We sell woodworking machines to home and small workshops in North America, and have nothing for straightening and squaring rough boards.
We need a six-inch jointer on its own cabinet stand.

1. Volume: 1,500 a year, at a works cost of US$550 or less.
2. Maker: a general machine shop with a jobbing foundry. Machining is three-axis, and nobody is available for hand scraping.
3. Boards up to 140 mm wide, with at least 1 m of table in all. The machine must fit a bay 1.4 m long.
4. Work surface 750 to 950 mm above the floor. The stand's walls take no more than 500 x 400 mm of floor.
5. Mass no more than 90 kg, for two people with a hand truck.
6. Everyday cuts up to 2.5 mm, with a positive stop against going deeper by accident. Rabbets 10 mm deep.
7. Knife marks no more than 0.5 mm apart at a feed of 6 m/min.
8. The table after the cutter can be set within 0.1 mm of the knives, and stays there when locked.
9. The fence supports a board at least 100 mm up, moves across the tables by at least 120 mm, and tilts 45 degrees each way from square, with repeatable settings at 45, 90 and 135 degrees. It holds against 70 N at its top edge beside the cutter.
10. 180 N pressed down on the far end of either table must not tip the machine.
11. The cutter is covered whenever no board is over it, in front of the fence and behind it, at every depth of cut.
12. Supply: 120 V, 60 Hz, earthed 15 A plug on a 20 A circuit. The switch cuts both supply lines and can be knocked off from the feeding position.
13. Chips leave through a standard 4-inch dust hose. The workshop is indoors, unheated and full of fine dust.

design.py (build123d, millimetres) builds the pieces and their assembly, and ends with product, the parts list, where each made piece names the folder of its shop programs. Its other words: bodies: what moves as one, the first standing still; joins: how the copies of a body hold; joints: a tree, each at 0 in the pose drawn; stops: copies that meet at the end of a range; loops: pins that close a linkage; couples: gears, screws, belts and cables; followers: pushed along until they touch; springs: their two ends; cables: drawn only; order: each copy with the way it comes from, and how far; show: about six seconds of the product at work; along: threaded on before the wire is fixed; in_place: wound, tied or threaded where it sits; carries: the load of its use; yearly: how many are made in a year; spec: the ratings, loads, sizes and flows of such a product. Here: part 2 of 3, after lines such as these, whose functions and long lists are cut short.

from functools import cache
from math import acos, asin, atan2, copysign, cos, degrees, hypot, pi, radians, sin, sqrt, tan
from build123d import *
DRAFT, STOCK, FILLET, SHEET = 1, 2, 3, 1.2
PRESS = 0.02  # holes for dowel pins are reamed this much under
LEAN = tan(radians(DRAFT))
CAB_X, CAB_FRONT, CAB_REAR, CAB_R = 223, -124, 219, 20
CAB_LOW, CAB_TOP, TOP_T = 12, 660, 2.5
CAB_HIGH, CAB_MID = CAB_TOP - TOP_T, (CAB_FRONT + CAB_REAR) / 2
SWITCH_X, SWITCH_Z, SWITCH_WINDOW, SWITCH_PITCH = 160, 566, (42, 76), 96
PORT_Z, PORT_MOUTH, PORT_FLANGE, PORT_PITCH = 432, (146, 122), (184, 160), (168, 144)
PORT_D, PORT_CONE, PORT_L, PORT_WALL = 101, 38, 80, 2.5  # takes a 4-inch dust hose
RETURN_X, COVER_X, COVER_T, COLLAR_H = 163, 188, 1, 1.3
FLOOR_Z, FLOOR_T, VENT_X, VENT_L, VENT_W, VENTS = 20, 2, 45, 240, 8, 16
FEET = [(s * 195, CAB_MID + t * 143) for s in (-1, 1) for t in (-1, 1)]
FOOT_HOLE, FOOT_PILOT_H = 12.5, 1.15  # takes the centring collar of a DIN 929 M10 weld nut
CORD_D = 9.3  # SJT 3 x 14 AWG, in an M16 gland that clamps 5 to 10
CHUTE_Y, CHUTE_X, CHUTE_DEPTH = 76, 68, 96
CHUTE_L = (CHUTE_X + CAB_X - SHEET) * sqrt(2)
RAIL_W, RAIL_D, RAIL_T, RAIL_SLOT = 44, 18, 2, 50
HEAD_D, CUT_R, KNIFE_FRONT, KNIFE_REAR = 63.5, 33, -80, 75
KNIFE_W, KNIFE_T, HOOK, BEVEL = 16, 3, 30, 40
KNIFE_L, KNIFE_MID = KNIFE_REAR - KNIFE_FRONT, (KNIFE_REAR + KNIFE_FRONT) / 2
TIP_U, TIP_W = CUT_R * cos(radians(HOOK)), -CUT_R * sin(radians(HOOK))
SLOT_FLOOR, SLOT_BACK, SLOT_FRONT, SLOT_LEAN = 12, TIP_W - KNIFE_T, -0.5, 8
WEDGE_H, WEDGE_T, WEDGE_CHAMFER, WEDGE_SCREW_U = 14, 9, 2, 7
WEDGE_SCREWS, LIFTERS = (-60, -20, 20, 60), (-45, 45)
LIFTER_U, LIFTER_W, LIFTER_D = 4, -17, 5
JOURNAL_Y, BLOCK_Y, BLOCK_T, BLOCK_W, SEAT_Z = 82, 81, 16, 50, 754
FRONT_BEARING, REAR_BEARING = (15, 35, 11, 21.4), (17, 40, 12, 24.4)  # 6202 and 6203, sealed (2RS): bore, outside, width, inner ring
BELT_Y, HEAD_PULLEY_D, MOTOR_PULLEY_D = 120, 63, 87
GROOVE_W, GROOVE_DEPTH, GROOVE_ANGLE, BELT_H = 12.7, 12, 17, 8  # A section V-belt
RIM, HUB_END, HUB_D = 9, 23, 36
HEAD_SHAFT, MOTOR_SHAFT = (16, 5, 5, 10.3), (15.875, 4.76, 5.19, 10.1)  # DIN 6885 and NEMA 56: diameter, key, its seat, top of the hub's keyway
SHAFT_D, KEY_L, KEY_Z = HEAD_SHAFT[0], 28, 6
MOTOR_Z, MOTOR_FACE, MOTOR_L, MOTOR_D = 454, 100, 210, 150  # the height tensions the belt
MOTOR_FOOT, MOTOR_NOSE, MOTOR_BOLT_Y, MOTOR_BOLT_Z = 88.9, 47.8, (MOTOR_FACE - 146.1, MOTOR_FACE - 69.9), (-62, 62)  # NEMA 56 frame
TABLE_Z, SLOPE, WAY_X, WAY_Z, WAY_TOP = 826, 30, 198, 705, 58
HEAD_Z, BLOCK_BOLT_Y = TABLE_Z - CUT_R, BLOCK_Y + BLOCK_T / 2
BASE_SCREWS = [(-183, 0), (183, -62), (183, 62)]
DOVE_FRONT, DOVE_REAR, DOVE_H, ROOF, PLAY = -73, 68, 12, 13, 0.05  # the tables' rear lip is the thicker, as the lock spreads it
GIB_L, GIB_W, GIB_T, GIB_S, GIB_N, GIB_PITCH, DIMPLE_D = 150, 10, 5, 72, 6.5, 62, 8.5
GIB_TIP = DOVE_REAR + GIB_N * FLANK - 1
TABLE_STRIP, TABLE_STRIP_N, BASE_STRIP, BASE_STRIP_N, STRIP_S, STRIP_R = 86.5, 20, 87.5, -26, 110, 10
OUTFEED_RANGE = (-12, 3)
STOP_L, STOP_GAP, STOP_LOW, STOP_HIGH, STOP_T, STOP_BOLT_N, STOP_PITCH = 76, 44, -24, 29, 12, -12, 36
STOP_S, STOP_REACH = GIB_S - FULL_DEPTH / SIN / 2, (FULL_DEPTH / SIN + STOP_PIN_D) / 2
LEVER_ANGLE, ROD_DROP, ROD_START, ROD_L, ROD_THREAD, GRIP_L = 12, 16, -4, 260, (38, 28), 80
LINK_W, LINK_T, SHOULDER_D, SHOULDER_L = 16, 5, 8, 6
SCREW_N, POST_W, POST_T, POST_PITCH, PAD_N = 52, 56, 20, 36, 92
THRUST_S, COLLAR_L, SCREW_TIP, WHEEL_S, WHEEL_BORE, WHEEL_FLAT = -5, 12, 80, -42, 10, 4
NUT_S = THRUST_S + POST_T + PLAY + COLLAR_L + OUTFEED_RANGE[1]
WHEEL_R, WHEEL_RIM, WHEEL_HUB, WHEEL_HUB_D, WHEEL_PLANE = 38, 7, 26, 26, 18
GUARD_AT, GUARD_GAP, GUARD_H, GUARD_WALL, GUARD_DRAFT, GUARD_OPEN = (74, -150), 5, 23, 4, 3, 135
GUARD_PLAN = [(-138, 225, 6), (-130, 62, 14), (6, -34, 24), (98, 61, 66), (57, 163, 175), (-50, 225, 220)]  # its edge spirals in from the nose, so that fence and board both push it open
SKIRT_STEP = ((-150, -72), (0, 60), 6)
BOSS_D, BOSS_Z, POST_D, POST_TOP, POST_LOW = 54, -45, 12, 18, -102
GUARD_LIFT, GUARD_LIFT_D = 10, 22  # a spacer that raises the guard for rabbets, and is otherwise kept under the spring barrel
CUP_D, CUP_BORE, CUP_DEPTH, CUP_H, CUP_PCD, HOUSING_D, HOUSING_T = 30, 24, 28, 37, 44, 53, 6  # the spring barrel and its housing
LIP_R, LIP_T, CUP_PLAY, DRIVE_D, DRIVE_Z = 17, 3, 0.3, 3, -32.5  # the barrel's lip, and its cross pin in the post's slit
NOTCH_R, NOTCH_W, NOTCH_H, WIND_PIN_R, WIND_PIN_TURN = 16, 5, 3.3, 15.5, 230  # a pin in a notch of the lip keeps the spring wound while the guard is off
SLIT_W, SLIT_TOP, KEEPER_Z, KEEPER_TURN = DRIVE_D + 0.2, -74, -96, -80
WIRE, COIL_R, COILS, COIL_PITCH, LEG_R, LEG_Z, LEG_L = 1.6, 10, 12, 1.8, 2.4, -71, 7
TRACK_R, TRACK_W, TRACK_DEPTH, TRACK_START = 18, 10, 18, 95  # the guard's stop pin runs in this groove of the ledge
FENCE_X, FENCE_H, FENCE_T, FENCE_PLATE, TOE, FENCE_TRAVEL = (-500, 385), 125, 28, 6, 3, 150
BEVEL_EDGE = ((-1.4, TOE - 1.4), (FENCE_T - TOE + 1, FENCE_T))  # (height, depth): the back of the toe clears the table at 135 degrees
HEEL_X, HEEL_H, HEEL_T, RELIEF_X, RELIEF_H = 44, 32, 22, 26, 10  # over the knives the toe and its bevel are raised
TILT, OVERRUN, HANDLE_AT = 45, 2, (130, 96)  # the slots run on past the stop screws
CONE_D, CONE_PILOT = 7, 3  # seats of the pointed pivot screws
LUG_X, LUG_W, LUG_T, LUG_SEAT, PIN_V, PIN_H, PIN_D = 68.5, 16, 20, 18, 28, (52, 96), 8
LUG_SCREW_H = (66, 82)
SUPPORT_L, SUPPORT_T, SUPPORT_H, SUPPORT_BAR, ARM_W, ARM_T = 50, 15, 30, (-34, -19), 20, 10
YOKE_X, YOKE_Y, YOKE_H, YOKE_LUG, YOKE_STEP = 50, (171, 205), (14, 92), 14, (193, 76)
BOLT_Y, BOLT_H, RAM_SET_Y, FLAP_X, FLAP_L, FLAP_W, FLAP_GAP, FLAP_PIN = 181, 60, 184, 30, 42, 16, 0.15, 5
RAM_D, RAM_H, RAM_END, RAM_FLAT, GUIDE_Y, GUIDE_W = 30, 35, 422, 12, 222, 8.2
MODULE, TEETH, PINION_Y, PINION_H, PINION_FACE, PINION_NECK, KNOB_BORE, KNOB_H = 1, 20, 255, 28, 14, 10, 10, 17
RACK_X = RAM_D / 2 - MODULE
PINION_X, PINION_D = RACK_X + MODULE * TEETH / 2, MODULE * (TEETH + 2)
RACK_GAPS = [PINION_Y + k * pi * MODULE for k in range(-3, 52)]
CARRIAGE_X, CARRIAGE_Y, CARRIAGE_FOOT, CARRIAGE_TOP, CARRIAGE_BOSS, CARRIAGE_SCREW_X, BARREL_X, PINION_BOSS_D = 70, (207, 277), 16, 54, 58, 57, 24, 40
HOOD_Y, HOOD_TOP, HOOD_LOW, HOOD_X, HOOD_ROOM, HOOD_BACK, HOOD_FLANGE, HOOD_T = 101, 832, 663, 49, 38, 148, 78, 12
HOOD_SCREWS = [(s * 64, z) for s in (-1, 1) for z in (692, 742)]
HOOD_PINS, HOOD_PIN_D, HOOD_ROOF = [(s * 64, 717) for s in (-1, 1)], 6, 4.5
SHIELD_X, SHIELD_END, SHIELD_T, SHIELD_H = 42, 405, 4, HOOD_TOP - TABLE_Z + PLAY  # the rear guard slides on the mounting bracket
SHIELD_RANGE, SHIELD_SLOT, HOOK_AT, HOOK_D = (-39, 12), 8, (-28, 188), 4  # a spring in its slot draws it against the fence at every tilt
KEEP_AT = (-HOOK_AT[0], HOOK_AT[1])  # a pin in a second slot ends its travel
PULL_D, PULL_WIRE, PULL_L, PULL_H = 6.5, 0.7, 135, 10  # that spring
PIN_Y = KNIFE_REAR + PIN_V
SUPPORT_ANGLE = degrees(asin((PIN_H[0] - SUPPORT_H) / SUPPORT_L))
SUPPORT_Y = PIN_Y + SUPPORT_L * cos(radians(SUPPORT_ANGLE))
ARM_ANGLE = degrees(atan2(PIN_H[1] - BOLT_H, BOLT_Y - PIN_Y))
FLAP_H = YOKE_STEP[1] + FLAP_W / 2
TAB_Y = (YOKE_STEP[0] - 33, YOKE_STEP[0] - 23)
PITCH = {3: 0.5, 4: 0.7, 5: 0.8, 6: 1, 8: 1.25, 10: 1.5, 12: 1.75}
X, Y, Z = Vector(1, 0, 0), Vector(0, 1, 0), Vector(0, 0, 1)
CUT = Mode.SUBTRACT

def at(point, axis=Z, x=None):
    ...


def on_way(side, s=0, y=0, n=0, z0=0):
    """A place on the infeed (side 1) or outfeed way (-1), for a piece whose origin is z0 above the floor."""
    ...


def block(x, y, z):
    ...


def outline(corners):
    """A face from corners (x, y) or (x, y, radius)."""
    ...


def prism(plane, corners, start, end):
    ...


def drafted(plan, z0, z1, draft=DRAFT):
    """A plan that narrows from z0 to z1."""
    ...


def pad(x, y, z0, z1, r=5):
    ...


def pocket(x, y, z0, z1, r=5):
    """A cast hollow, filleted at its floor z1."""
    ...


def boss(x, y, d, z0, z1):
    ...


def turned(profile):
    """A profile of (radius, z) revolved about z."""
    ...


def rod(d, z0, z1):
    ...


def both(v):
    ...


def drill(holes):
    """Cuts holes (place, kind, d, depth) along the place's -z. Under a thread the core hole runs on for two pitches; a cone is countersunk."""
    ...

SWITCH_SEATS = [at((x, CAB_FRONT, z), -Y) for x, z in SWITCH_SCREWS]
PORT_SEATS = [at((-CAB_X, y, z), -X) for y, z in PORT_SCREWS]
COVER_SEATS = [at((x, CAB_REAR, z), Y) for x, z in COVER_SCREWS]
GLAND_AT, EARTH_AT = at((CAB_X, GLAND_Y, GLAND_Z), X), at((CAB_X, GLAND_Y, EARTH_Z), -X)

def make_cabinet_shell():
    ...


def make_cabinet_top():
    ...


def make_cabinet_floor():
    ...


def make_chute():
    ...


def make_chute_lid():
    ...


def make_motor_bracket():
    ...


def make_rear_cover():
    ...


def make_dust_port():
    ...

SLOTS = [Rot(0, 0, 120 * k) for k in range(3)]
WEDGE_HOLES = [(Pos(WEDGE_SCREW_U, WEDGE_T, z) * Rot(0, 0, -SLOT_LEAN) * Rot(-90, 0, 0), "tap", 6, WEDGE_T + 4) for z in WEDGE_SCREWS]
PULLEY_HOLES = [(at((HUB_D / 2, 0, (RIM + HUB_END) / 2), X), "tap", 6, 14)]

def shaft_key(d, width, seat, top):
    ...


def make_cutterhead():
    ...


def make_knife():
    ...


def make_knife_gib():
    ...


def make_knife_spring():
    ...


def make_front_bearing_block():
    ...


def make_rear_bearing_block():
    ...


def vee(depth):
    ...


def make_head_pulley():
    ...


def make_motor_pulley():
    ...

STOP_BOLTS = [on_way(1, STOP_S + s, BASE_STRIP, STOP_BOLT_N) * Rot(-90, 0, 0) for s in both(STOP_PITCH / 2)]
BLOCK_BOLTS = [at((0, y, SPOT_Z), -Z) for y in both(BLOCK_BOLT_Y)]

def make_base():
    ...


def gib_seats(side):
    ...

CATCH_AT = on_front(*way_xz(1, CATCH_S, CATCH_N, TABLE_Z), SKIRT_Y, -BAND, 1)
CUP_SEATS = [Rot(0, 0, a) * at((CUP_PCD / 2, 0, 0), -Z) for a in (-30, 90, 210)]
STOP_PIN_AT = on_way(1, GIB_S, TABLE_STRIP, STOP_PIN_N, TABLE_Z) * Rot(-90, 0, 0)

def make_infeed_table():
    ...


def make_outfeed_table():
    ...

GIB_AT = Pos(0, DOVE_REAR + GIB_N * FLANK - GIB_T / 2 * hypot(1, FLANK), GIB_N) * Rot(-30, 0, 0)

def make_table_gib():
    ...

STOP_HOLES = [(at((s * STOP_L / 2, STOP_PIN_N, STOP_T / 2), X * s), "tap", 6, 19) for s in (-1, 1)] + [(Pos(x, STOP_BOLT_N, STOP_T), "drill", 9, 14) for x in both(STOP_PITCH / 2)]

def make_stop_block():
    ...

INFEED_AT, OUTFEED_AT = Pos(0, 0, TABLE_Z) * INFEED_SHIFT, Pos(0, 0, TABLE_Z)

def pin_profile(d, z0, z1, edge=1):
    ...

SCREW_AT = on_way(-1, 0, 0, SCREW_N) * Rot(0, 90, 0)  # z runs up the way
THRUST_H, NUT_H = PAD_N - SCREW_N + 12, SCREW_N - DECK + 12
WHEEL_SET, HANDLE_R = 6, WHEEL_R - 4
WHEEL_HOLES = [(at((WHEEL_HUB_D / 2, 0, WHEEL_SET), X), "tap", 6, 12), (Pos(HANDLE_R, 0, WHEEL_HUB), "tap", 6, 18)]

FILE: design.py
def handwheel_casting():
    r, mid = WHEEL_RIM, WHEEL_PLANE
    with BuildPart() as raw:
        add(Rot(0, 0, 60) * turned([(WHEEL_R - r, mid), (WHEEL_R - r + 0.5, mid - r, 5), (WHEEL_R + r - 0.5, mid - r, 5), (WHEEL_R + r, mid), (WHEEL_R + r - 0.5, mid + r, 5), (WHEEL_R - r + 0.5, mid + r, 5)]))
        for a in (0, 120, 240):
            add(Rot(0, 0, a) * prism(Plane.YZ, [(-5, mid), (-4, mid - 4, 2), (4, mid - 4, 2), (5, mid), (4, mid + 4, 2), (-4, mid + 4, 2)], 5, WHEEL_R))
        for x, d, z in ((0, WHEEL_HUB_D, -STOCK), (HANDLE_R, 14, mid - 5)):
            add(Pos(x, 0) * turned([(0, z), (d / 2 - 0.5, z), (d / 2, mid), (d / 2 - 0.3, WHEEL_HUB + STOCK), (0, WHEEL_HUB + STOCK)]))
    return raw.part

def make_handwheel():
    with BuildPart() as wheel:
        add(handwheel_casting())
        for z in (-5, WHEEL_HUB):
            add(rod(100, z, z + 5), mode=CUT)
        add(rod(WHEEL_BORE, 0, WHEEL_HUB), mode=CUT)
        drill(WHEEL_HOLES)
    return wheel.part


# ---- Guard; its origin is on the ledge, at the post

GUARD_TOP = GUARD_GAP + GUARD_H
GUARD_PIN_AT = Rot(0, 0, TRACK_START) * at((TRACK_R, 0, 0), -Z)
GUARD_HOLES = [(at((0, 0, 0), -Z), "ream", POST_D, POST_TOP + 1), (GUARD_PIN_AT, "ream", PIN_D - PRESS, POST_TOP + 1)]
POST_PROFILE = [(0, POST_LOW), (5.3, POST_LOW), (5.98, POST_LOW + 0.7), (5.98, -1), (6.02, 0), (6.02, POST_TOP - 1.5), (5.5, POST_TOP), (0, POST_TOP)]  # pressed into the guard
POST_HOLES = [(at((POST_D / 2, 0, KEEPER_Z), X), "tap", 4, POST_D + 2)]
CUP_PROFILE = [(CUP_BORE / 2, 0), (LIP_R, 0), (LIP_R, -LIP_T), (CUP_D / 2, -LIP_T), (CUP_D / 2, 2 - CUP_H), (CUP_D / 2 - 2, -CUP_H),
               (POST_D / 2 + 0.1, -CUP_H), (POST_D / 2 + 0.1, -CUP_DEPTH), (CUP_BORE / 2, -CUP_DEPTH)]
CUP_HOLES = [(at((0, CUP_D / 2, DRIVE_Z), Y), "ream", DRIVE_D - PRESS, CUP_D - 3), (at((COIL_R, LEG_R, -CUP_H), -Z), "drill", 2, CUP_H - CUP_DEPTH + 0.5)]
CUP_NOTCH = (WIND_PIN_TURN - GUARD_OPEN - 4, WIND_PIN_TURN + 1)
HOUSING_PROFILE = [(LIP_R + CUP_PLAY, 0), (LIP_R + CUP_PLAY, -LIP_T - CUP_PLAY), (CUP_D / 2 + CUP_PLAY, -LIP_T - CUP_PLAY), (CUP_D / 2 + CUP_PLAY, -HOUSING_T), (HOUSING_D / 2, -HOUSING_T), (HOUSING_D / 2, 0)]
HOUSING_HOLES = [(Pos(0, 0, -HOUSING_T) * place, "drill", 3.4, HOUSING_T + 1) for place in CUP_SEATS]


def skirt_step():
    """The rim is raised over the front bearing block."""
    x, y, high = SKIRT_STEP
    return drafted(outline([(x[0], y[0], 3), (x[1], y[0], 3), (x[1], y[1], 3), (x[0], y[1], 3)]), GUARD_GAP, GUARD_GAP + high, GUARD_DRAFT)


def guard_casting():
    plan, under = outline(GUARD_PLAN), GUARD_TOP - GUARD_WALL
    with BuildPart() as room:
        add(drafted(Face(plan.outer_wire().offset_2d(-GUARD_WALL)), GUARD_GAP, under, GUARD_DRAFT))
        fillet(room.edges().group_by(Axis.Z)[-1], 1.5)
        for a in (78, 112):  # ribs
            add(Rot(0, 0, a) * prism(Plane.YZ, [(-2.2, under), (-1.6, under - 10), (1.6, under - 10), (2.2, under)], 0, 300), mode=CUT)
    with BuildPart() as raw:
        add(drafted(plan, GUARD_GAP, GUARD_TOP, GUARD_DRAFT))
        fillet(raw.edges().group_by(Axis.Z)[-1], 4)
        add(room.part, mode=CUT)
        add(skirt_step(), mode=CUT)
        for place, r in ((Pos(), 11), (Pos(GUARD_PIN_AT.position), 8.5)):
            add(place * turned([(0, -1), (r, -1), (r + 1.5, under), (0, under)]))
    return raw.part


def make_guard():
    with BuildPart() as guard:
        add(guard_casting())
        add(rod(60, -5, 0), mode=CUT)
        drill(GUARD_HOLES)
    return guard.part


def make_guard_post():
    with BuildPart() as pin:
        add(turned(POST_PROFILE))
        add(block(both(SLIT_W / 2), both(POST_D), (POST_LOW, SLIT_TOP)), mode=CUT)
        drill(POST_HOLES)
    return pin.part


def make_guard_spacer():
    bore, r = POST_D / 2 + 0.1, GUARD_LIFT_D / 2
    return turned([(bore, 0), (r, 0), (r, GUARD_LIFT), (bore, GUARD_LIFT)])


def make_spring_barrel():
    with BuildPart() as cup:
        add(turned(CUP_PROFILE))
        with BuildSketch():
            SlotArc(CenterArc((0, 0), NOTCH_R, CUP_NOTCH[0], CUP_NOTCH[1] - CUP_NOTCH[0], mode=Mode.PRIVATE), NOTCH_W)
        extrude(amount=-NOTCH_H, mode=CUT)
        drill(CUP_HOLES)
    return cup.part


def make_spring_housing():
    with BuildPart() as housing:
        add(turned(HOUSING_PROFILE))
        drill(HOUSING_HOLES)
    return housing.part


def make_guard_spring():
    high = COILS * COIL_PITCH
    with BuildPart() as spring:
        add(rod(2 * COIL_R + WIRE + 0.1, -WIRE / 2 - 0.05, high + WIRE / 2 + 0.05) - rod(2 * COIL_R - WIRE - 0.1, -WIRE, high + WIRE))
        for z, s in ((0, -1), (high, 1)):
            with BuildLine() as leg:
                bend = ThreePointArc((COIL_R, 0, z), (COIL_R, -s * LEG_R * sqrt(0.5), z + s * LEG_R * (1 - sqrt(0.5))), (COIL_R, -s * LEG_R, z + s * LEG_R))
                Line(bend @ 1, bend @ 1 + Z * s * LEG_L)
            path = leg.wire()
            add(Solid.sweep(Face(Wire.make_circle(WIRE / 2, Plane(path @ 0, z_dir=path % 0))), path))
    return spring.part


# ---- Fence and its carriage

FENCE_AT = at((0, KNIFE_REAR, TABLE_Z), -Y, X)
LUG_SEATS = [at((x, h, -LUG_SEAT), -Z) for x in both(LUG_X) for h in LUG_SCREW_H]
FENCE_HOLES = [(place, "tap", 6, 11.5) for place in LUG_SEATS] + [(at((*HANDLE_AT, -LUG_SEAT), -Z), "tap", 8, 11)]
LUG_H = (PIN_H[0] - 8, PIN_H[1] + 8)
LUG_HOLES = [(at((LUG_W / 2, PIN_V - LUG_SEAT, h), X), *hole, LUG_W + 3) for h, hole in zip(PIN_H, (("tap", 8), ("ream", PIN_D - PRESS)))] + [(at((0, LUG_T, h), Y), "drill", 6.6, LUG_T + 1) for h in LUG_SCREW_H]

def knife_relief():
    with BuildPart() as relief:
        for depth, rise in ((-STOCK, 0), (TOE, 0), (FENCE_T, FENCE_T - TOE)):
            lean = (depth + STOCK) * LEAN
            with BuildSketch(Plane.XY.offset(-depth)), Locations((0, RELIEF_H + rise + lean)):
                RectangleRounded(2 * (RELIEF_X + lean), 60, 6, align=(Align.CENTER, Align.MAX))
        loft(ruled=True)
    return relief.part

def fence_casting():
    (x0, x1), rim = FENCE_X, FENCE_PLATE
    with BuildPart() as raw:
        add(pad(FENCE_X, (-20, FENCE_H), STOCK, -FENCE_T, 8))
        add(pocket((x0 + rim, x1 - rim), (20, FENCE_H - rim), -FENCE_T, -rim), mode=CUT)
        add(pocket((x0 + rim, x1 - rim), (-20, 40), -FENCE_T, -17), mode=CUT)
        add(pad(both(HEEL_X), (-10, HEEL_H), -rim, -HEEL_T, 4))
        add(prism(Plane.YZ, [(-1.5, STOCK), *[(h, -depth) for h, depth in BEVEL_EDGE], (200, -FENCE_T), (200, STOCK)], x0, x1), mode=Mode.INTERSECT)
        add(knife_relief(), mode=CUT)
        for x in both(LUG_X):
            add(pad((x - LUG_W / 2, x + LUG_W / 2), (LUG_H[0] - 2, LUG_H[1] + 2), -rim, -LUG_SEAT - STOCK, 4))
        add(boss(*HANDLE_AT, 18, -rim, -LUG_SEAT - STOCK))
    return raw.part


def make_fence():
    with BuildPart() as fence:
        add(fence_casting())
        add(block(both(600), (-5, 130), (0, 5)), mode=CUT)
        add(block(both(600), (-5, 0), (-10, 0)), mode=CUT)
        add(block((-100, HANDLE_AT[0] + 20), (LUG_H[0] - 4, LUG_H[1] + 4), (-LUG_SEAT, -FENCE_T)), mode=CUT)
        drill(FENCE_HOLES)
    return fence.part


def make_fence_lug():
    with BuildPart() as lug:
        add(block(both(LUG_W / 2), (0, LUG_T), LUG_H))
        drill(LUG_HOLES)
    return lug.part


SUPPORT_AT = Pos(0, SUPPORT_Y, TABLE_Z + SUPPORT_H) * Rot(-SUPPORT_ANGLE, 0, 0)
SUPPORT_X = LUG_X - LUG_W / 2 - 0.5
SUPPORT_HOLES = [*[(at((s * SUPPORT_X, -SUPPORT_L, 0), X * s), "cone", CONE_PILOT, 5) for s in (-1, 1)], *[(at((s * SUPPORT_X, 0, 0), X * s), "tap", 8, 12) for s in (-1, 1)],
                 (Pos(RELIEF_X + 8, sum(SUPPORT_BAR) / 2, SUPPORT_T / 2), "tap", 6, SUPPORT_T + 2)]


def make_hinge_support():
    a, b, front = SUPPORT_X, YOKE_X + 0.5, -SUPPORT_L - 8
    half = [(a - LUG_W, SUPPORT_BAR[0], 4), (a - LUG_W, front, 2), (a, front, 2), (a, 8, 2), (b, 8, 2), (b, SUPPORT_BAR[1], 3)]
    with BuildPart() as support:
        add(prism(Plane.XY, half + [(-c[0], *c[1:]) for c in half[::-1]], *both(SUPPORT_T / 2)))
        drill(SUPPORT_HOLES)
    return support.part


def rise(angle):
    """The slope of the hinge support, when the fence stands on its toe and leans back by angle."""
    a = radians(angle)
    return degrees(asin((PIN_H[0] * cos(a) - (PIN_V - TOE * (angle > 0)) * sin(a) - SUPPORT_H) / SUPPORT_L))


def leaning(angle, depth, h):
    """Where a point of the fence then lies, as (y, height)."""
    return Vector(SUPPORT_Y, SUPPORT_H) + Vector(-SUPPORT_L, 0).rotate(Axis.Z, -rise(angle)) + Vector(depth - PIN_V, h - PIN_H[0]).rotate(Axis.Z, -angle)


ARM_SLOT = [(Vector(BOLT_Y, BOLT_H) - leaning(s * TILT, PIN_V, PIN_H[1])).length - s * OVERRUN for s in (1, -1)]
ARM_HOLES = [(Pos(0, 0, ARM_T), "ream", PIN_D + 0.03, ARM_T + 2), (at((TAB_Y[1] - PIN_Y, FLAP_H - PIN_H[1], ARM_T / 2), X), "tap", 5, 12)]
FOLD = radians(TILT - rise(-TILT))
HEEL_STOP = (HEEL_T - PIN_V - (SUPPORT_L + sum(SUPPORT_BAR) / 2 - 2.4) * sin(FOLD)) / cos(FOLD)  # at 45 degrees the heel meets a screw in the support
TOP_STOP = leaning(TILT, FENCE_T, FENCE_H - (FENCE_T + STOCK) * LEAN)  # at 135 degrees the top rib meets a bolt in the fence bracket


def make_slotted_bracket():
    with BuildPart() as arm:
        with BuildSketch():
            with Locations(Rot(0, 0, -ARM_ANGLE) * Pos((ARM_SLOT[1] + 2) / 2, 0)):
                SlotCenterToCenter(ARM_SLOT[1] + 2, ARM_W)
            (x0, x1), top = (y - PIN_Y for y in TAB_Y), FLAP_H + 7 - PIN_H[1]
            add(outline([(x0, -x0 * tan(radians(ARM_ANGLE))), (x1, -x1 * tan(radians(ARM_ANGLE))), (x1, top, 2), (x0, top, 2)]))
            with Locations(Rot(0, 0, -ARM_ANGLE) * Pos(sum(ARM_SLOT) / 2, 0)):
                SlotCenterToCenter(ARM_SLOT[1] - ARM_SLOT[0] - 0.3, 10.3, mode=CUT)
        extrude(amount=ARM_T)
        drill(ARM_HOLES)
    return arm.part


TILT_SEATS = [at((s * YOKE_X, BOLT_Y, BOLT_H), X * s, Y) for s in (1, -1)]
FLAP_AT = at((FLAP_X, YOKE_STEP[0], FLAP_H), Y, X)
FLAP_GROOVE = (YOKE_STEP[0], YOKE_STEP[0] + LINK_T + 2 * FLAP_GAP)  # its back wall takes the thrust of the square stop
TOP_STOP_AT = Pos(-14, YOKE_Y[0] + (TOP_STOP.Y - YOKE_H[0] + STOCK) * LEAN, TOP_STOP.Y) * Rot(90 - DRAFT, 0, 0)
SHIELD_PINS = [at((*xy, YOKE_H[0]), -Z) for xy in (HOOK_AT, KEEP_AT)]
YOKE_HOLES = [(at((s * YOKE_X, SUPPORT_Y, SUPPORT_H), X * s), "cone", CONE_PILOT, 5) for s in (-1, 1)] + [
    *[(place, "tap", 10, 23) for place in TILT_SEATS], (Pos(0, RAM_SET_Y, YOKE_H[1]), "tap", 8, YOKE_H[1] - RAM_H - RAM_FLAT), (TOP_STOP_AT, "tap", 6, 17),
    (at((FLAP_X, YOKE_Y[1], FLAP_H), Y), "ream", FLAP_PIN - PRESS / 2, 21), *[(place, "ream", HOOK_D - PRESS / 2, 11) for place in SHIELD_PINS]]


def fence_bracket_casting():
    low, wide = YOKE_H[0] - STOCK, YOKE_X + STOCK + 1
    with BuildPart() as raw:
        add(pad(both(wide), (YOKE_Y[0], YOKE_Y[1] + STOCK + 1), low, YOKE_H[1], 3))
        for s in (-1, 1):
            add(pad(sorted((s * (YOKE_X - YOKE_LUG), s * (wide - 0.5))), (SUPPORT_Y - 10, YOKE_Y[0] + 10), low, SUPPORT_H + 10, 3))
    return raw.part


def make_fence_bracket():
    with BuildPart() as yoke:
        add(fence_bracket_casting())
        add(block(both(YOKE_X), (100, YOKE_Y[1]), (YOKE_H[0], 100)), mode=Mode.INTERSECT)
        add(block(both(YOKE_X), FLAP_GROOVE, (YOKE_STEP[1], 100)), mode=CUT)
        add(at((0, 0, RAM_H), Y) * rod(RAM_D, YOKE_Y[0] - 1, YOKE_Y[1]), mode=CUT)
        drill(YOKE_HOLES)
    return yoke.part


def make_swing_stop():
    r = FLAP_W / 2
    with BuildPart() as flap:
        with BuildSketch():
            Circle(r)
            add(outline([(0, -r), (FLAP_L, -r, 3), (FLAP_L, r + 6, 3), (FLAP_L - 9, r + 6, 3), (FLAP_L - 9, r, 2), (0, r)]))  # the nib stands up when it is flipped away
            Circle(FLAP_PIN / 2 + 0.1, mode=CUT)
        extrude(amount=LINK_T)
    return flap.part


RAM_PROFILE = pin_profile(RAM_D - PLAY, YOKE_Y[0] + 1, RAM_END)
RAM_AT = at((0, 0, TABLE_Z + RAM_H), Y, X)  # its y points down


def make_ram():
    half, run = pi * MODULE / 4, MODULE * tan(radians(20))
    gap = [(RACK_X - 1.25 * MODULE, 1.25 * run - half), (RACK_X + 1.5 * MODULE, -half - 1.5 * run), (RACK_X + 1.5 * MODULE, half + 1.5 * run), (RACK_X - 1.25 * MODULE, half - 1.25 * run)]
    with BuildPart() as ram:
        add(turned(RAM_PROFILE))
        with Locations(*[(0, 0, z) for z in RACK_GAPS]):
            add(prism(Plane.XZ, gap, *both(RAM_D / 2)), mode=CUT)
        with BuildSketch(Plane.YZ.offset(-RAM_FLAT)):  # the guide screw's groove, whose ends stop the travel
            with Locations((0, GUIDE_Y + FENCE_TRAVEL / 2)):
                SlotCenterToCenter(FENCE_TRAVEL - (GUIDE_W - 8), GUIDE_W, rotation=90)
        extrude(amount=-5, mode=CUT)
        add(block(both(RAM_D), (-RAM_D, -RAM_FLAT), (RAM_SET_Y - 5, RAM_SET_Y + 5)), mode=CUT)
    return ram.part


BACKLASH = 0.1
PINION_TOP = HOOD_TOP - TABLE_Z + CARRIAGE_BOSS - PINION_H
PINION_PROFILE = [(0, 0), (PINION_D / 2, 0), (PINION_D / 2, PINION_FACE), (7.5, PINION_FACE), (7.5, PINION_FACE + PINION_NECK), (PINION_D / 2, PINION_FACE + PINION_NECK), (PINION_D / 2, PINION_TOP + 0.5),
                  (KNOB_BORE / 2 - 0.01, PINION_TOP + 0.5), (KNOB_BORE / 2 - 0.01, PINION_TOP + 12), (KNOB_BORE / 2 - 1, PINION_TOP + 13), (0, PINION_TOP + 13)]


def make_pinion():
    pitch = MODULE * TEETH / 2
    base, root = pitch * cos(radians(20)), pitch - 1.25 * MODULE

    def flank(r):
        roll = acos(base / max(r, base))
        a = (pi * MODULE / 2 + BACKLASH) / (2 * pitch) + tan(roll) - roll - (tan(radians(20)) - radians(20))
        return r * cos(a), r * sin(a)
    points = [flank(r) for r in (root, base, pitch, PINION_D / 2 + 0.2)]
    with BuildPart() as pinion:
        add(turned(PINION_PROFILE))
        with BuildSketch() as gap:
            with BuildLine():
                for s in (-1, 1):
                    Line(*[(x, s * y) for x, y in points[:2]])
                    ThreePointArc(*[(x, s * y) for x, y in points[1:]])
                for x, y in (points[0], points[-1]):
                    Line((x, y), (x, -y))
            make_face()
        tooth_gap = extrude(amount=PINION_FACE, mode=Mode.PRIVATE)
        with PolarLocations(0, TEETH, 180 / TEETH):
            add(tooth_gap, mode=CUT)
        add(block((WHEEL_FLAT, KNOB_BORE), both(KNOB_BORE), (PINION_TOP + 1.5, PINION_TOP + 14)), mode=CUT)
    return pinion.part


RAM_LEVEL, PINION_LEVEL = TABLE_Z + RAM_H - HOOD_TOP, TABLE_Z + PINION_H - HOOD_TOP
TUNNELS = [(SHIELD_X + 0.2, SHIELD_T + 0.3), (SHIELD_X - 6, 9)]  # half width and height: the guide of the rear guard, and room for its spring
CARRIAGE_SCREWS = [(x, sum(CARRIAGE_Y) / 2) for x in both(CARRIAGE_SCREW_X)]
GUIDE_AT = at((-BARREL_X + (RAM_LEVEL - 7.5 - CARRIAGE_FOOT) * LEAN, GUIDE_Y, RAM_LEVEL), -X)
RETAINER_X, RETAINER_Z = PINION_X + PINION_BOSS_D / 2 - 2.5, PINION_LEVEL + PINION_FACE + 2.7  # its screw runs in the neck of the pinion
RETAINER_AT = at((RETAINER_X, PINION_Y, RETAINER_Z), X, Y)
CARRIAGE_HOLES = [(Pos(0, GUIDE_Y, CARRIAGE_TOP), "tap", 8, 14), (GUIDE_AT, "tap", 8, 13), (RETAINER_AT, "tap", 5, 12), *[(Pos(x, y, CARRIAGE_FOOT), "drill", 9, CARRIAGE_FOOT + 1) for x, y in CARRIAGE_SCREWS]]


def carriage_casting():
    y0, y1 = CARRIAGE_Y
    with BuildPart() as raw:
        add(pad(both(CARRIAGE_X), CARRIAGE_Y, -STOCK, CARRIAGE_FOOT, 14))
        add(pad(both(BARREL_X), (y0 + 1, y1 - 1), CARRIAGE_FOOT, CARRIAGE_TOP))
        add(boss(PINION_X, PINION_Y, PINION_BOSS_D, CARRIAGE_FOOT, CARRIAGE_BOSS + STOCK))
    return raw.part


def make_carriage():
    with BuildPart() as carriage:
        add(carriage_casting())
        add(block(both(100), (200, 300), (0, CARRIAGE_BOSS)), mode=Mode.INTERSECT)
        for half, high in TUNNELS:
            add(block(both(half), CARRIAGE_Y, (0, high)), mode=CUT)
        add(at((0, 0, RAM_LEVEL), Y) * rod(RAM_D, *CARRIAGE_Y), mode=CUT)
        add(Pos(PINION_X, PINION_Y) * rod(PINION_D + PLAY, PINION_LEVEL, CARRIAGE_BOSS), mode=CUT)
        add(block((RETAINER_X, CARRIAGE_X), CARRIAGE_Y, (RETAINER_Z - 7, CARRIAGE_BOSS)), mode=CUT)  # seat of the lock nut
        drill(CARRIAGE_HOLES)
    return carriage.part


HOOD_SEATS = [at((x, HOOD_Y + HOOD_T + (z + 8 - HOOD_TOP - STOCK) * LEAN, z - HOOD_TOP), Y) for x, z in HOOD_SCREWS]
HOOD_PIN_SEATS = [at((x, HOOD_Y, z - HOOD_TOP), -Y) for x, z in HOOD_PINS]
HOOD_HOLES = [*[(place, "drill", 9, HOOD_T) for place in HOOD_SEATS], *[(Pos(x, y), "tap", 8, HOOD_T + 3) for x, y in CARRIAGE_SCREWS], *[(place, "ream", HOOD_PIN_D - PRESS / 2, HOOD_T) for place in HOOD_PIN_SEATS]]


def mounting_bracket_casting():
    low, front, back = HOOD_LOW - HOOD_TOP, HOOD_Y - 5, HOOD_BACK + 11
    with BuildPart() as raw:
        add(pad(both(HOOD_X), (front, CARRIAGE_Y[1]), STOCK, low, 4))
        add(prism(Plane.YZ, [(0, STOCK), (0, low), (back, low), (CARRIAGE_Y[1], -HOOD_T - 2), (CARRIAGE_Y[1], STOCK)], -60, 60), mode=Mode.INTERSECT)
        add(pad(both(HOOD_FLANGE), (front, HOOD_Y + HOOD_T), STOCK, low, 4))
        add(pad(both(CARRIAGE_X), (CARRIAGE_Y[0], CARRIAGE_Y[1] + 1), STOCK, -HOOD_T, 14))
        add(pocket(both(HOOD_ROOM + 3), (0, HOOD_BACK + 3), low, -HOOD_ROOF), mode=CUT)  # room for the pulley and belt
        add(pocket(both(HOOD_ROOM + 3), (back - 3, 400), low, -5.5), mode=CUT)
    return raw.part


def make_mounting_bracket():
    with BuildPart() as hood:
        add(mounting_bracket_casting())
        add(block(both(100), (HOOD_Y, 300), (-200, 0)), mode=Mode.INTERSECT)
        drill(HOOD_HOLES)
    return hood.part


BEVEL_RUN = (BEVEL_EDGE[1][1] - BEVEL_EDGE[0][1]) / (BEVEL_EDGE[1][0] - BEVEL_EDGE[0][0])
SHIELD_NOSE = KNIFE_REAR + BEVEL_EDGE[0][1] + (SHIELD_H + SHIELD_T - BEVEL_EDGE[0][0]) * BEVEL_RUN
PULL_Y = (HOOK_AT[1] + HOOK_D / 2, HOOK_AT[1] + HOOK_D / 2 + PULL_L)


def make_rear_guard():
    front = HOOK_AT[1] - HOOK_D + SHIELD_RANGE[0]
    with BuildPart() as shield:
        with BuildSketch():
            with Locations((0, (SHIELD_NOSE + SHIELD_END) / 2)):
                RectangleRounded(2 * SHIELD_X, SHIELD_END - SHIELD_NOSE, 3)
            with Locations((HOOK_AT[0], (front + PULL_Y[1]) / 2)):
                RectangleRounded(SHIELD_SLOT, PULL_Y[1] - front, 0.7, mode=CUT)
            with Locations((HOOK_AT[0], PULL_Y[1] + 2.5 + SHIELD_T / 2)):  # eye for the spring's hook
                Circle(SHIELD_T / 2, mode=CUT)
            with Locations((KEEP_AT[0], KEEP_AT[1] + sum(SHIELD_RANGE) / 2)):
                SlotOverall(SHIELD_RANGE[1] - SHIELD_RANGE[0] + HOOK_D, HOOK_D + 0.6, rotation=90, mode=CUT)
        extrude(amount=SHIELD_T)
    return shield.part


def make_rear_guard_spring():
    with BuildPart() as spring:
        add(rod(PULL_D, 0, PULL_L))
        Cylinder(PULL_D / 2 - PULL_WIRE, 3 * PULL_L, mode=CUT)
    return spring.part


# ---- Bought parts

STANDARD = {
    "Sheet screw": "ISO7380 M5x10", "Sheet washer": "ISO7089 M5", "Switch screw": "ISO7380 M4x8", "Earth stud": "STUD M5x12", "Small nut": "ISO4032 M5", "Cable gland": "GLAND M16",
    "Motor bolt": "ISO4017 M8x20", "Small washer": "ISO7089 M8", "Lock nut": "ISO7040 M8", "Nut": "ISO4032 M8", "Set screw": "ISO4026 M6x8", "Knife screw": "ISO4017 M6x10",
    "Block bolt": "ISO4017 M8x90", "Washer": "ISO7089 M10", "Base screw": "ISO4017 M10x20", "Gib screw": "ISO4026 M6x25", "Jam nut": "ISO4032 M6", "Stop screw": "ISO4026 M6x30",
    "Cap screw": "ISO4762 M8x25", "Deck screw": "ISO4762 M8x20", "Thrust block screw": "ISO4762 M8x65", "Travel pin": "ISO2338 10x30", "Lift pin": "ISO2338 4x16", "Locating pin": "ISO2338 6x20",
    "Lever screw": "ISO4026 M6x12", "Rod nut": "ISO4032 M12", "Clip": "DIN6799 9", "Stop pin": "ISO2338 8x24", "Guard stop pin": "ISO2338 8x35", "Pointer screw": "ISO7380 M6x16", "Housing screw": "ISO7380 M3x12",
    "Keeper screw": "ISO4762 M4x12", "Carriage screw": "ISO4762 M8x30", "Guide screw": "ISO4026 M8x20", "Pinion screw": "ISO4026 M5x20", "Knob screw": "ISO4026 M5x6",
    "Ram screw": "ISO4026 M8x40", "Lug screw": "ISO4762 M6x30", "Hinge pin": "ISO2338 8x30", "Tilt stud": "ROD M10x45", "Square stop bolt": "ISO4017 M5x30",
    "Bevel stop bolt": "ISO4017 M6x30", "Swing stop pin": "ISO2338 5x20", "Barrel pin": "ISO2338 3x24", "Rear guard pin": "ISO2338 4x16"}
ACROSS_FLATS = {5: 8, 6: 10, 8: 13, 10: 16, 12: 18, 16: 22}


def hexagon(flats, z0, z1):
    return prism(Plane.XY, [(flats / sqrt(3) * cos(k * pi / 3), flats / sqrt(3) * sin(k * pi / 3)) for k in range(6)], z0, z1)


def ring(inner, outer, z0, z1):
    return rod(outer, z0, z1) - rod(inner, z0, z1)


@cache
def standard(name):
    kind, size = STANDARD[name].split()
    d, length = [*map(int, size.lstrip("M").split("x")), 0][:2]
    key = {4: 3, 5: 4, 6: 5, 8: 6, 10: 8}.get(d)
    with BuildPart() as part:
        if kind in ("ISO4762", "ISO7380", "ISO4017", "ISO4026", "ROD"):
            add(turned([(0, 0), (d / 2, 0), (d / 2, 0.6 - length), (d / 2 - 0.6, -length), (0, -length)]))
        if kind == "ISO4762":
            add(rod(1.5 * d + 1, 0, d) - hexagon(key, 0.45 * d, d))
        elif kind == "ISO7380":
            add(turned([(0, 0), (0.95 * d, 0), (0.95 * d, 0.1 * d), (0.7 * d, 0.4 * d), (0.4 * d, 0.55 * d), (0, 0.55 * d)]) - hexagon(0.6 * d, 0.22 * d, d))
        elif kind == "ISO4017":
            add(hexagon(ACROSS_FLATS[d], 0, {5: 3.5, 6: 4, 8: 5.3, 10: 6.4}[d]))
        elif kind == "ISO4026":
            add(hexagon(d / 2, -0.39 * length, 0), mode=CUT)
        elif kind == "ISO4032":
            add(hexagon(ACROSS_FLATS[d], 0, {5: 4.7, 6: 5.2, 8: 6.8, 10: 8.4, 12: 10.8}[d]) - rod(d, 0, d))
        elif kind == "ISO7040":
            add(hexagon(ACROSS_FLATS[d], 0, 6.8) + turned([(0, 6.8), (6.1, 6.8), (5.2, 9.2), (0, 9.2)]) - rod(d, 0, 10))
        elif kind == "ISO7089":
            add(ring(1.05 * d, 2 * d, 0, d / 5))
        elif kind in ("ISO2338", "STUD"):
            add(turned(pin_profile(d, 0, length, d / 10)))
        elif kind == "DIN6799":
            add(ring(d, 18.5, 0, 1.1) - prism(Plane.XY, [(0, -3.8), (10, -4.2), (10, 4.2), (0, 3.8)], 0, 2))
        elif kind == "GLAND":
            add(turned([(CORD_D / 2, -8), (8, -8), (8, 5.5), (10.6, 5.5), (10.6, 19), (7.6, 25), (CORD_D / 2, 25)]) + (hexagon(19, 0, 3.5) - rod(CORD_D, 0, 4)))
    return part.part


def bearing_rings(bore, outside, width, inner):
    return ring(bore, inner, 0, width), ring(inner + 0.2, outside, 0, width)


def clamping_lever(d, stud, hub, arm):
    """Its origin is the tip of the stud; with no stud, the face of its tapped hub."""
    with BuildPart() as lever:
        add(turned([(0, stud), (d, stud), (d + 1, stud + hub - 2), (d - 1, stud + hub), (0, stud + hub)]))
        add(Pos(0, 0, stud + hub - 6) * Rot(0, 86, 0) * turned([(0, 0), (4.5, 0), (4, arm - 12), (5.5, arm - 6), (4, arm), (0, arm)]))
        add(turned(pin_profile(d, 0, stud + 1, 0.6)) if stud else rod(d, 0, 1.4 * d), mode=Mode.ADD if stud else CUT)
    return lever.part


def make_motor():
    r, (y0, y1) = MOTOR_D / 2, (y - MOTOR_FACE for y in MOTOR_BOLT_Y)
    with BuildPart() as motor:
        add(turned([(8, -30), (8, 0), (25, 0), (r - 8, -12), (r - 3, -25), (r - 3, 60 - MOTOR_L), (r, 60 - MOTOR_L), (r, -MOTOR_L, 15), (0, -MOTOR_L), (0, -30)]))
        add(block((60, MOTOR_FOOT), both(35), (y0 - 12, y1 + 12)))
        add(block((MOTOR_FOOT - 4, MOTOR_FOOT), both(80), (y0 - 12, y1 + 12)))
        add(block((-10, 60), (-r - 30, -40), (-125, -50)))  # terminal box
        add(Pos(-20, r + 12) * rod(42, -140, -40))  # start capacitor
        with Locations(*[at((MOTOR_FOOT, y, z), X) for y in MOTOR_BOLT_Z for z in (y0, y1)]):
            Cylinder(4.5, 10, mode=CUT)
    return motor.part

def make_motor_shaft():
    return rod(MOTOR_SHAFT[0] - 0.01, -30, MOTOR_NOSE) - Pos(0, 0, BELT_Y + KEY_Z - MOTOR_FACE) * shaft_key(*MOTOR_SHAFT)


def make_belt():
    small, large, span = HEAD_PULLEY_D / 2, MOTOR_PULLEY_D / 2, HEAD_Z - MOTOR_Z
    s = (large - small) / span
    c = sqrt(1 - s * s)
    with BuildPart() as belt:
        with BuildLine() as path:
            lower = ThreePointArc((-large * c, large * s), (0, -large), (large * c, large * s))
            upper = ThreePointArc((small * c, span + small * s), (0, span + small), (-small * c, span + small * s))
            Line(lower @ 1, upper @ 0)
            Line(upper @ 1, lower @ 0)
        sweep(Plane.YZ * outline([(-large, -vee(0)), (BELT_H - large, -vee(BELT_H)), (BELT_H - large, vee(BELT_H)), (-large, vee(0))]), Wire([*path.wire().edges()]))
    return belt.part


PADDLE_AT = Pos(0, 25, 17)


def make_switch():
    with BuildPart() as switch:
        add(pad(both(27), both(55), 0, 3, 3))
        add(pad(both(23), both(41), 3, 15, 4))
        add(block(both(SWITCH_WINDOW[0] / 2 - 0.5), both(SWITCH_WINDOW[1] / 2 - 0.5), (-45, 0)))  # closed terminal box with cord grips
        add(PADDLE_AT * Rot(0, 90, 0) * rod(10.2, -8.1, 8.1), mode=CUT)
        with GridLocations(0, SWITCH_PITCH, 1, 2):
            Cylinder(2.25, 8, mode=CUT)
    return switch.part


def make_switch_paddle():
    with BuildPart() as paddle:
        with BuildSketch(Plane.XY.offset(2)):
            with Locations((0, -26)):
                SlotOverall(54, 34, rotation=90)
        extrude(amount=7)
        fillet(paddle.edges().group_by(Axis.Z)[-1], 3)
        add(Rot(0, 90, 0) * rod(10, -8, 8))
    return paddle.part


def make_switch_key():
    return drafted(outline([(-14, -24, 3), (14, -24, 3), (11, -4, 8), (-11, -4, 8)]), 9, 15, 5)


def make_star_knob():
    with BuildPart() as knob:
        with BuildSketch(Plane.XY.offset(8)):
            Circle(22)
            with PolarLocations(26, 7):
                Circle(7, mode=CUT)
        extrude(amount=KNOB_H - 8)
        add(rod(20, 0, 8))
        add(rod(KNOB_BORE, 0, 13), mode=CUT)
        add(at((0, 0, 4.5), X) * rod(5, 0, 11), mode=CUT)
    return knob.part


def make_plug():
    with BuildPart() as plug:
        add(block((-14, 14), (0, 40), (0, 26)))
        for x in both(6.35):
            add(block((x - 0.75, x + 0.75), (40, 56), (13, 19.3)))
        add(at((0, 40, 5), Y) * rod(4.8, 0, 21))
    return plug.part


def thread(male, d, z0, z1):
    return {"male": male, "d": d, "pitch": PITCH.get(d, 1.5), "from": [0, 0, z0], "to": [0, 0, z1]}


def tapped(holes):
    return [{"male": False, "d": d, "pitch": PITCH[d], "from": place.position, "to": (place * Pos(0, 0, -depth)).position} for place, kind, d, depth in holes if kind == "tap"]


def cross_thread(d, x0, x1, z):
    return {"male": False, "d": d, "pitch": PITCH[d], "from": [x0, 0, z], "to": [x1, 0, z]}


# ---- Assembly

HEAD_AT = at((0, 0, HEAD_Z), Y, Z) * Rot(0, 0, HOOK)
MOTOR_AT = at((0, MOTOR_FACE, MOTOR_Z), Y, X)
PULLEYS = [HEAD_AT * Pos(0, 0, BELT_Y), MOTOR_AT * Pos(0, 0, BELT_Y - MOTOR_FACE)]
WEDGES = [HEAD_AT * turn * Pos(TIP_U - KNIFE_W, TIP_W, KNIFE_MID) for turn in SLOTS]
WEDGE_ROOM = (SLOT_FRONT - TIP_W - WEDGE_T) * cos(radians(SLOT_LEAN)) - (TIP_U - KNIFE_W + WEDGE_SCREW_U - SLOT_FLOOR) * sin(radians(SLOT_LEAN))
TABLES = {1: INFEED_AT, -1: OUTFEED_AT}
GIB_SEATS = {side: [TABLES[side] * place for place in gib_seats(side)] for side in TABLES}
STOP_AT = on_way(1, STOP_S, BASE_STRIP + STOP_T) * Rot(90, 0, 0)
CHUTE_AT = Pos(SHEET - CAB_X, 0, CAB_HIGH - CHUTE_L / sqrt(2)) * Rot(0, -45, 0)
SHEET_SEATS = [place * Pos(0, 0, t) for seats, t in ((COVER_SEATS, COVER_T), (PORT_SEATS, PORT_WALL)) for place in seats]
SWITCH_AT = at((SWITCH_X, CAB_FRONT, SWITCH_Z), -Y, X)
MOTOR_BOLTS = [at((MOTOR_FOOT, y, MOTOR_Z + z), X) for y in MOTOR_BOLT_Y for z in MOTOR_BOLT_Z]
WHEEL_AT = SCREW_AT * Pos(0, 0, WHEEL_S) * Rot(0, 180, 0)
COLLARS = [SCREW_AT * Pos(0, 0, s) for s in (THRUST_S + POST_T + PLAY, NUT_S + POST_T - OUTFEED_RANGE[0])]
THRUST_AT = on_way(-1, THRUST_S + POST_T / 2, 0, PAD_N - THRUST_H)
GUARD_PLACE, CATCH_PLACE = INFEED_AT * Pos(*GUARD_AT), INFEED_AT * CATCH_AT
POST_AT = GUARD_PLACE * Rot(0, 0, KEEPER_TURN)
ON_TABLE, ON_HOOD, ON_CABINET = Pos(0, 0, TABLE_Z), Pos(0, 0, HOOD_TOP), Pos(0, 0, CAB_TOP)
LUGS = [Pos(x, KNIFE_REAR + LUG_SEAT, TABLE_Z) for x in both(LUG_X)]
ARMS = [at((x, PIN_Y, TABLE_Z + PIN_H[1]), X, Y) for x in (YOKE_X, -YOKE_X - ARM_T)]
PINION_AT = ON_TABLE * Pos(PINION_X, PINION_Y, PINION_H)
RAM_LOCK = ON_TABLE * Pos(0, GUIDE_Y, RAM_H + (RAM_D - PLAY) / 2)
BASE_SEATS = [at((x, y, CAB_HIGH), -Z) for x, y in BASE_SCREWS]
PLUG_AT = Pos(120, CAB_REAR + 70, 0)
BARREL_AT = POST_AT * Pos(0, 0, BOSS_Z - CUP_PLAY / 2)
PULL_AT = ON_TABLE * at((HOOK_AT[0], PULL_Y[0], PULL_H), Y)
# The hinge support turns on four pointed screws, which are run in until the fence has no play, and then locked
CONES = [ON_TABLE * at((s * x, y, h), X * s) for x, y, h in ((YOKE_X, SUPPORT_Y, SUPPORT_H), (SUPPORT_X, PIN_Y, PIN_H[0])) for s in (-1, 1)]
CONE_NUTS = (SUPPORT_X - YOKE_X,) * 2 + (LUG_X + LUG_W / 2 - SUPPORT_X,) * 2


def up(z):
    return Pos(0, 0, z)


if __name__ == "__main__":
    knife, knife_gib, knife_spring, table_gib = make_knife(), make_knife_gib(), make_knife_spring(), make_table_gib()
    motor_bracket, fence_lug, slotted_bracket = make_motor_bracket(), make_fence_lug(), make_slotted_bracket()
    front_rings, rear_rings = bearing_rings(*FRONT_BEARING), bearing_rings(*REAR_BEARING)
    table_lock, tilt_lock = clamping_lever(8, 35, 18, 63), clamping_lever(10, 0, 26, 80)
    foot = turned([(0, 0), (20, 0), (20, 3), (18, 4), (5, 4), (5, 45), (0, 45)]) + hexagon(17, 4, 10)  # a spanner reaches it under the skirt
    pivot_screw = turned([(0, 1), (1, 1), (4, 4), (4, 31), (0, 31)]) - hexagon(4, 26, 31)
    spring_pin = turned([(0, -10), (2, -10), (2, 3.5), (1.4, 3.5), (1.4, 4.5), (2, 4.5), (2, 6), (0, 6)])
    tilt_handle = turned([(0, -9), (4, -9), (4, 0), (6, 0), (6, 40), (0, 40)]) + up(48) * Sphere(15)
    shoulder_screw = turned([(0, -11), (3, -11), (3, 0), (SHOULDER_D / 2, 0), (SHOULDER_D / 2, SHOULDER_L), (6.5, SHOULDER_L), (6.5, 11.5), (0, 11.5)]) - hexagon(4, 8, 12)
    lever_handle = turned([(6, 0), (10, 0, 2), (15, GRIP_L, 11), (0, GRIP_L), (0, 25), (6, 25)])
    wheel_handle = turned([(0, -11), (3, -11), (3, 0), (5.5, 0), (5, 10), (8.5, 50, 6), (0, 50)])
    collar = ring(12, 22, 0, COLLAR_L) - at((0, 0, COLLAR_L / 2), X) * rod(6, 0, 12)
    assembly = Compound(children=[
        Location() * make_cabinet_shell(),  # Cabinet shell-1
        up(CAB_HIGH) * make_cabinet_top(),  # Cabinet top-1
        up(FLOOR_Z) * make_cabinet_floor(),  # Cabinet floor-1
        CHUTE_AT * make_chute(),  # Chute-1
        CHUTE_AT * Pos(CHUTE_L / 2, 0, CHUTE_DEPTH) * make_chute_lid(),  # Chute lid-1
        *[at((MOTOR_FOOT, y, FLOOR_Z + FLOOR_T), X, Z) * motor_bracket for y in MOTOR_BOLT_Y],  # Motor bracket
        at((0, CAB_REAR + COVER_T, 0), -Y, X) * make_rear_cover(),  # Rear cover-1
        at((-CAB_X, 0, PORT_Z), -X, Y) * make_dust_port(),  # Dust port-1
        *[place * standard("Sheet washer") for place in SHEET_SEATS],  # Sheet washer
        *[place * up(1) * ring(5.1, 9.2, 0, 1.2) for place in SHEET_SEATS],  # Sheet lock washer
        *[place * up(2.2) * standard("Sheet screw") for place in SHEET_SEATS],  # Sheet screw
        *[Pos(x, y) * foot for x, y in FEET],  # Levelling foot
        *[at((x, y, FLOOR_Z), -Z) * (hexagon(17, 0, 8) + rod(FOOT_HOLE - 0.1, -FOOT_PILOT_H, 0) - rod(10, -FOOT_PILOT_H, 8)) for x, y in FEET],  # Foot nut
        SWITCH_AT * make_switch(),  # Switch-1
        SWITCH_AT * PADDLE_AT * make_switch_paddle(),  # Switch paddle-1
        SWITCH_AT * PADDLE_AT * make_switch_key(),  # Switch key-1
        *[place * up(3) * standard("Switch screw") for place in SWITCH_SEATS],  # Switch screw
        GLAND_AT * standard("Cable gland"),  # Cable gland-1
        GLAND_AT * up(-SHEET - 5) * (hexagon(22, 0, 5) - rod(16, 0, 5)),  # Gland nut-1
        EARTH_AT * standard("Earth stud"),  # Earth stud-1
        EARTH_AT * up(SHEET) * ring(5.3, 10, 0, 0.6),  # Toothed washer-1
        EARTH_AT * up(SHEET + 0.6) * (ring(5.3, 10, 0, 0.8) + block((4, 14), both(2), (0, 0.8))),  # Earth terminal-1
        EARTH_AT * up(SHEET + 1.4) * standard("Small nut"),  # Small nut-1
        PLUG_AT * make_plug(),  # Plug-1
        MOTOR_AT * make_motor(),  # Motor-1
        MOTOR_AT * make_motor_shaft(),  # Motor shaft-1
        *[place * up(RAIL_T + 1.6) * standard("Motor bolt") for place in MOTOR_BOLTS],  # Motor bolt
        *[place * up(RAIL_T) * standard("Small washer") for place in MOTOR_BOLTS],  # Small washer
        *[place * up(-4) * Rot(180, 0, 0) * standard("Lock nut") for place in MOTOR_BOLTS],  # Lock nut
        PULLEYS[0] * make_head_pulley(),  # Head pulley-1
        PULLEYS[1] * make_motor_pulley(),  # Motor pulley-1
        PULLEYS[0] * up(KEY_Z) * shaft_key(*HEAD_SHAFT),  # Key-1
        PULLEYS[1] * up(KEY_Z) * shaft_key(*MOTOR_SHAFT),  # Motor key-1
        *[place * PULLEY_HOLES[0][0] * up(key + seat + 8 - HUB_D / 2) * standard("Set screw") for place, (_, key, seat, _) in zip(PULLEYS, (HEAD_SHAFT, MOTOR_SHAFT))],  # Set screw
        at((0, BELT_Y, MOTOR_Z), -Y, X) * make_belt(),  # Belt-1
        HEAD_AT * make_cutterhead(),  # Cutterhead-1
        *[HEAD_AT * turn * at((TIP_U, TIP_W, KNIFE_MID), -Y, Z) * knife for turn in SLOTS],  # Knife
        *[place * knife_gib for place in WEDGES],  # Knife gib
        *[place * hole[0] * up(WEDGE_ROOM - 4) * standard("Knife screw") for place in WEDGES for hole in WEDGE_HOLES],  # Knife screw
        *[HEAD_AT * turn * at((LIFTER_U, LIFTER_W, KNIFE_MID + z), X) * knife_spring for turn in SLOTS for z in LIFTERS],  # Knife spring
        at((0, -JOURNAL_Y, HEAD_Z), -Y) * front_rings[0],  # Front bearing inner-1
        at((0, -JOURNAL_Y, HEAD_Z), -Y) * front_rings[1],  # Front bearing outer-1
        at((0, JOURNAL_Y, HEAD_Z), Y) * rear_rings[0],  # Rear bearing inner-1
        at((0, JOURNAL_Y, HEAD_Z), Y) * rear_rings[1],  # Rear bearing outer-1
        at((0, -BLOCK_Y, HEAD_Z), Y, -X) * make_front_bearing_block(),  # Front bearing block-1
        at((0, BLOCK_Y, HEAD_Z), -Y, X) * make_rear_bearing_block(),  # Rear bearing block-1
        *[place * standard("Small washer") for place in BLOCK_BOLTS],  # Small washer
        *[place * up(1.6) * ring(8.1, 14.8, 0, 2) for place in BLOCK_BOLTS],  # Small lock washer
        *[place * up(3.6) * standard("Block bolt") for place in BLOCK_BOLTS],  # Block bolt
        ON_CABINET * make_base(),  # Base-1
        *[place * standard("Washer") for place in BASE_SEATS],  # Washer
        *[place * up(2) * ring(10.2, 18.1, 0, 2.2) for place in BASE_SEATS],  # Lock washer
        *[place * up(4.2) * standard("Base screw") for place in BASE_SEATS],  # Base screw
        INFEED_AT * make_infeed_table(),  # Infeed table-1
        OUTFEED_AT * make_outfeed_table(),  # Outfeed table-1
        *[TABLES[side] * on_way(side, GIB_S, z0=TABLE_Z) * GIB_AT * table_gib for side in TABLES],  # Table gib
        *[place * up(GIB_TIP + 25 - TABLE_STRIP) * standard("Gib screw") for side in TABLES for place in GIB_SEATS[side][::2]],  # Gib screw
        *[place * standard("Jam nut") for side in TABLES for place in GIB_SEATS[side][::2]],  # Jam nut
        *[at(GIB_SEATS[side][1].position + Y * (GIB_TIP - TABLE_STRIP), Y, (0.6, 0, -0.8) if side > 0 else -Z) * table_lock for side in TABLES],  # Table lock
        INFEED_AT * STOP_PIN_AT * up(-17) * standard("Travel pin"),  # Travel pin-1
        STOP_AT * make_stop_block(),  # Stop block-1
        *[place * up(STOP_T) * standard("Cap screw") for place in STOP_BOLTS],  # Cap screw
        *[STOP_AT * hole[0] * up(STOP_REACH + 30 - STOP_L / 2) * standard("Stop screw") for hole in STOP_HOLES[:2]],  # Stop screw
        *[STOP_AT * hole[0] * standard("Jam nut") for hole in STOP_HOLES[:2]],  # Jam nut
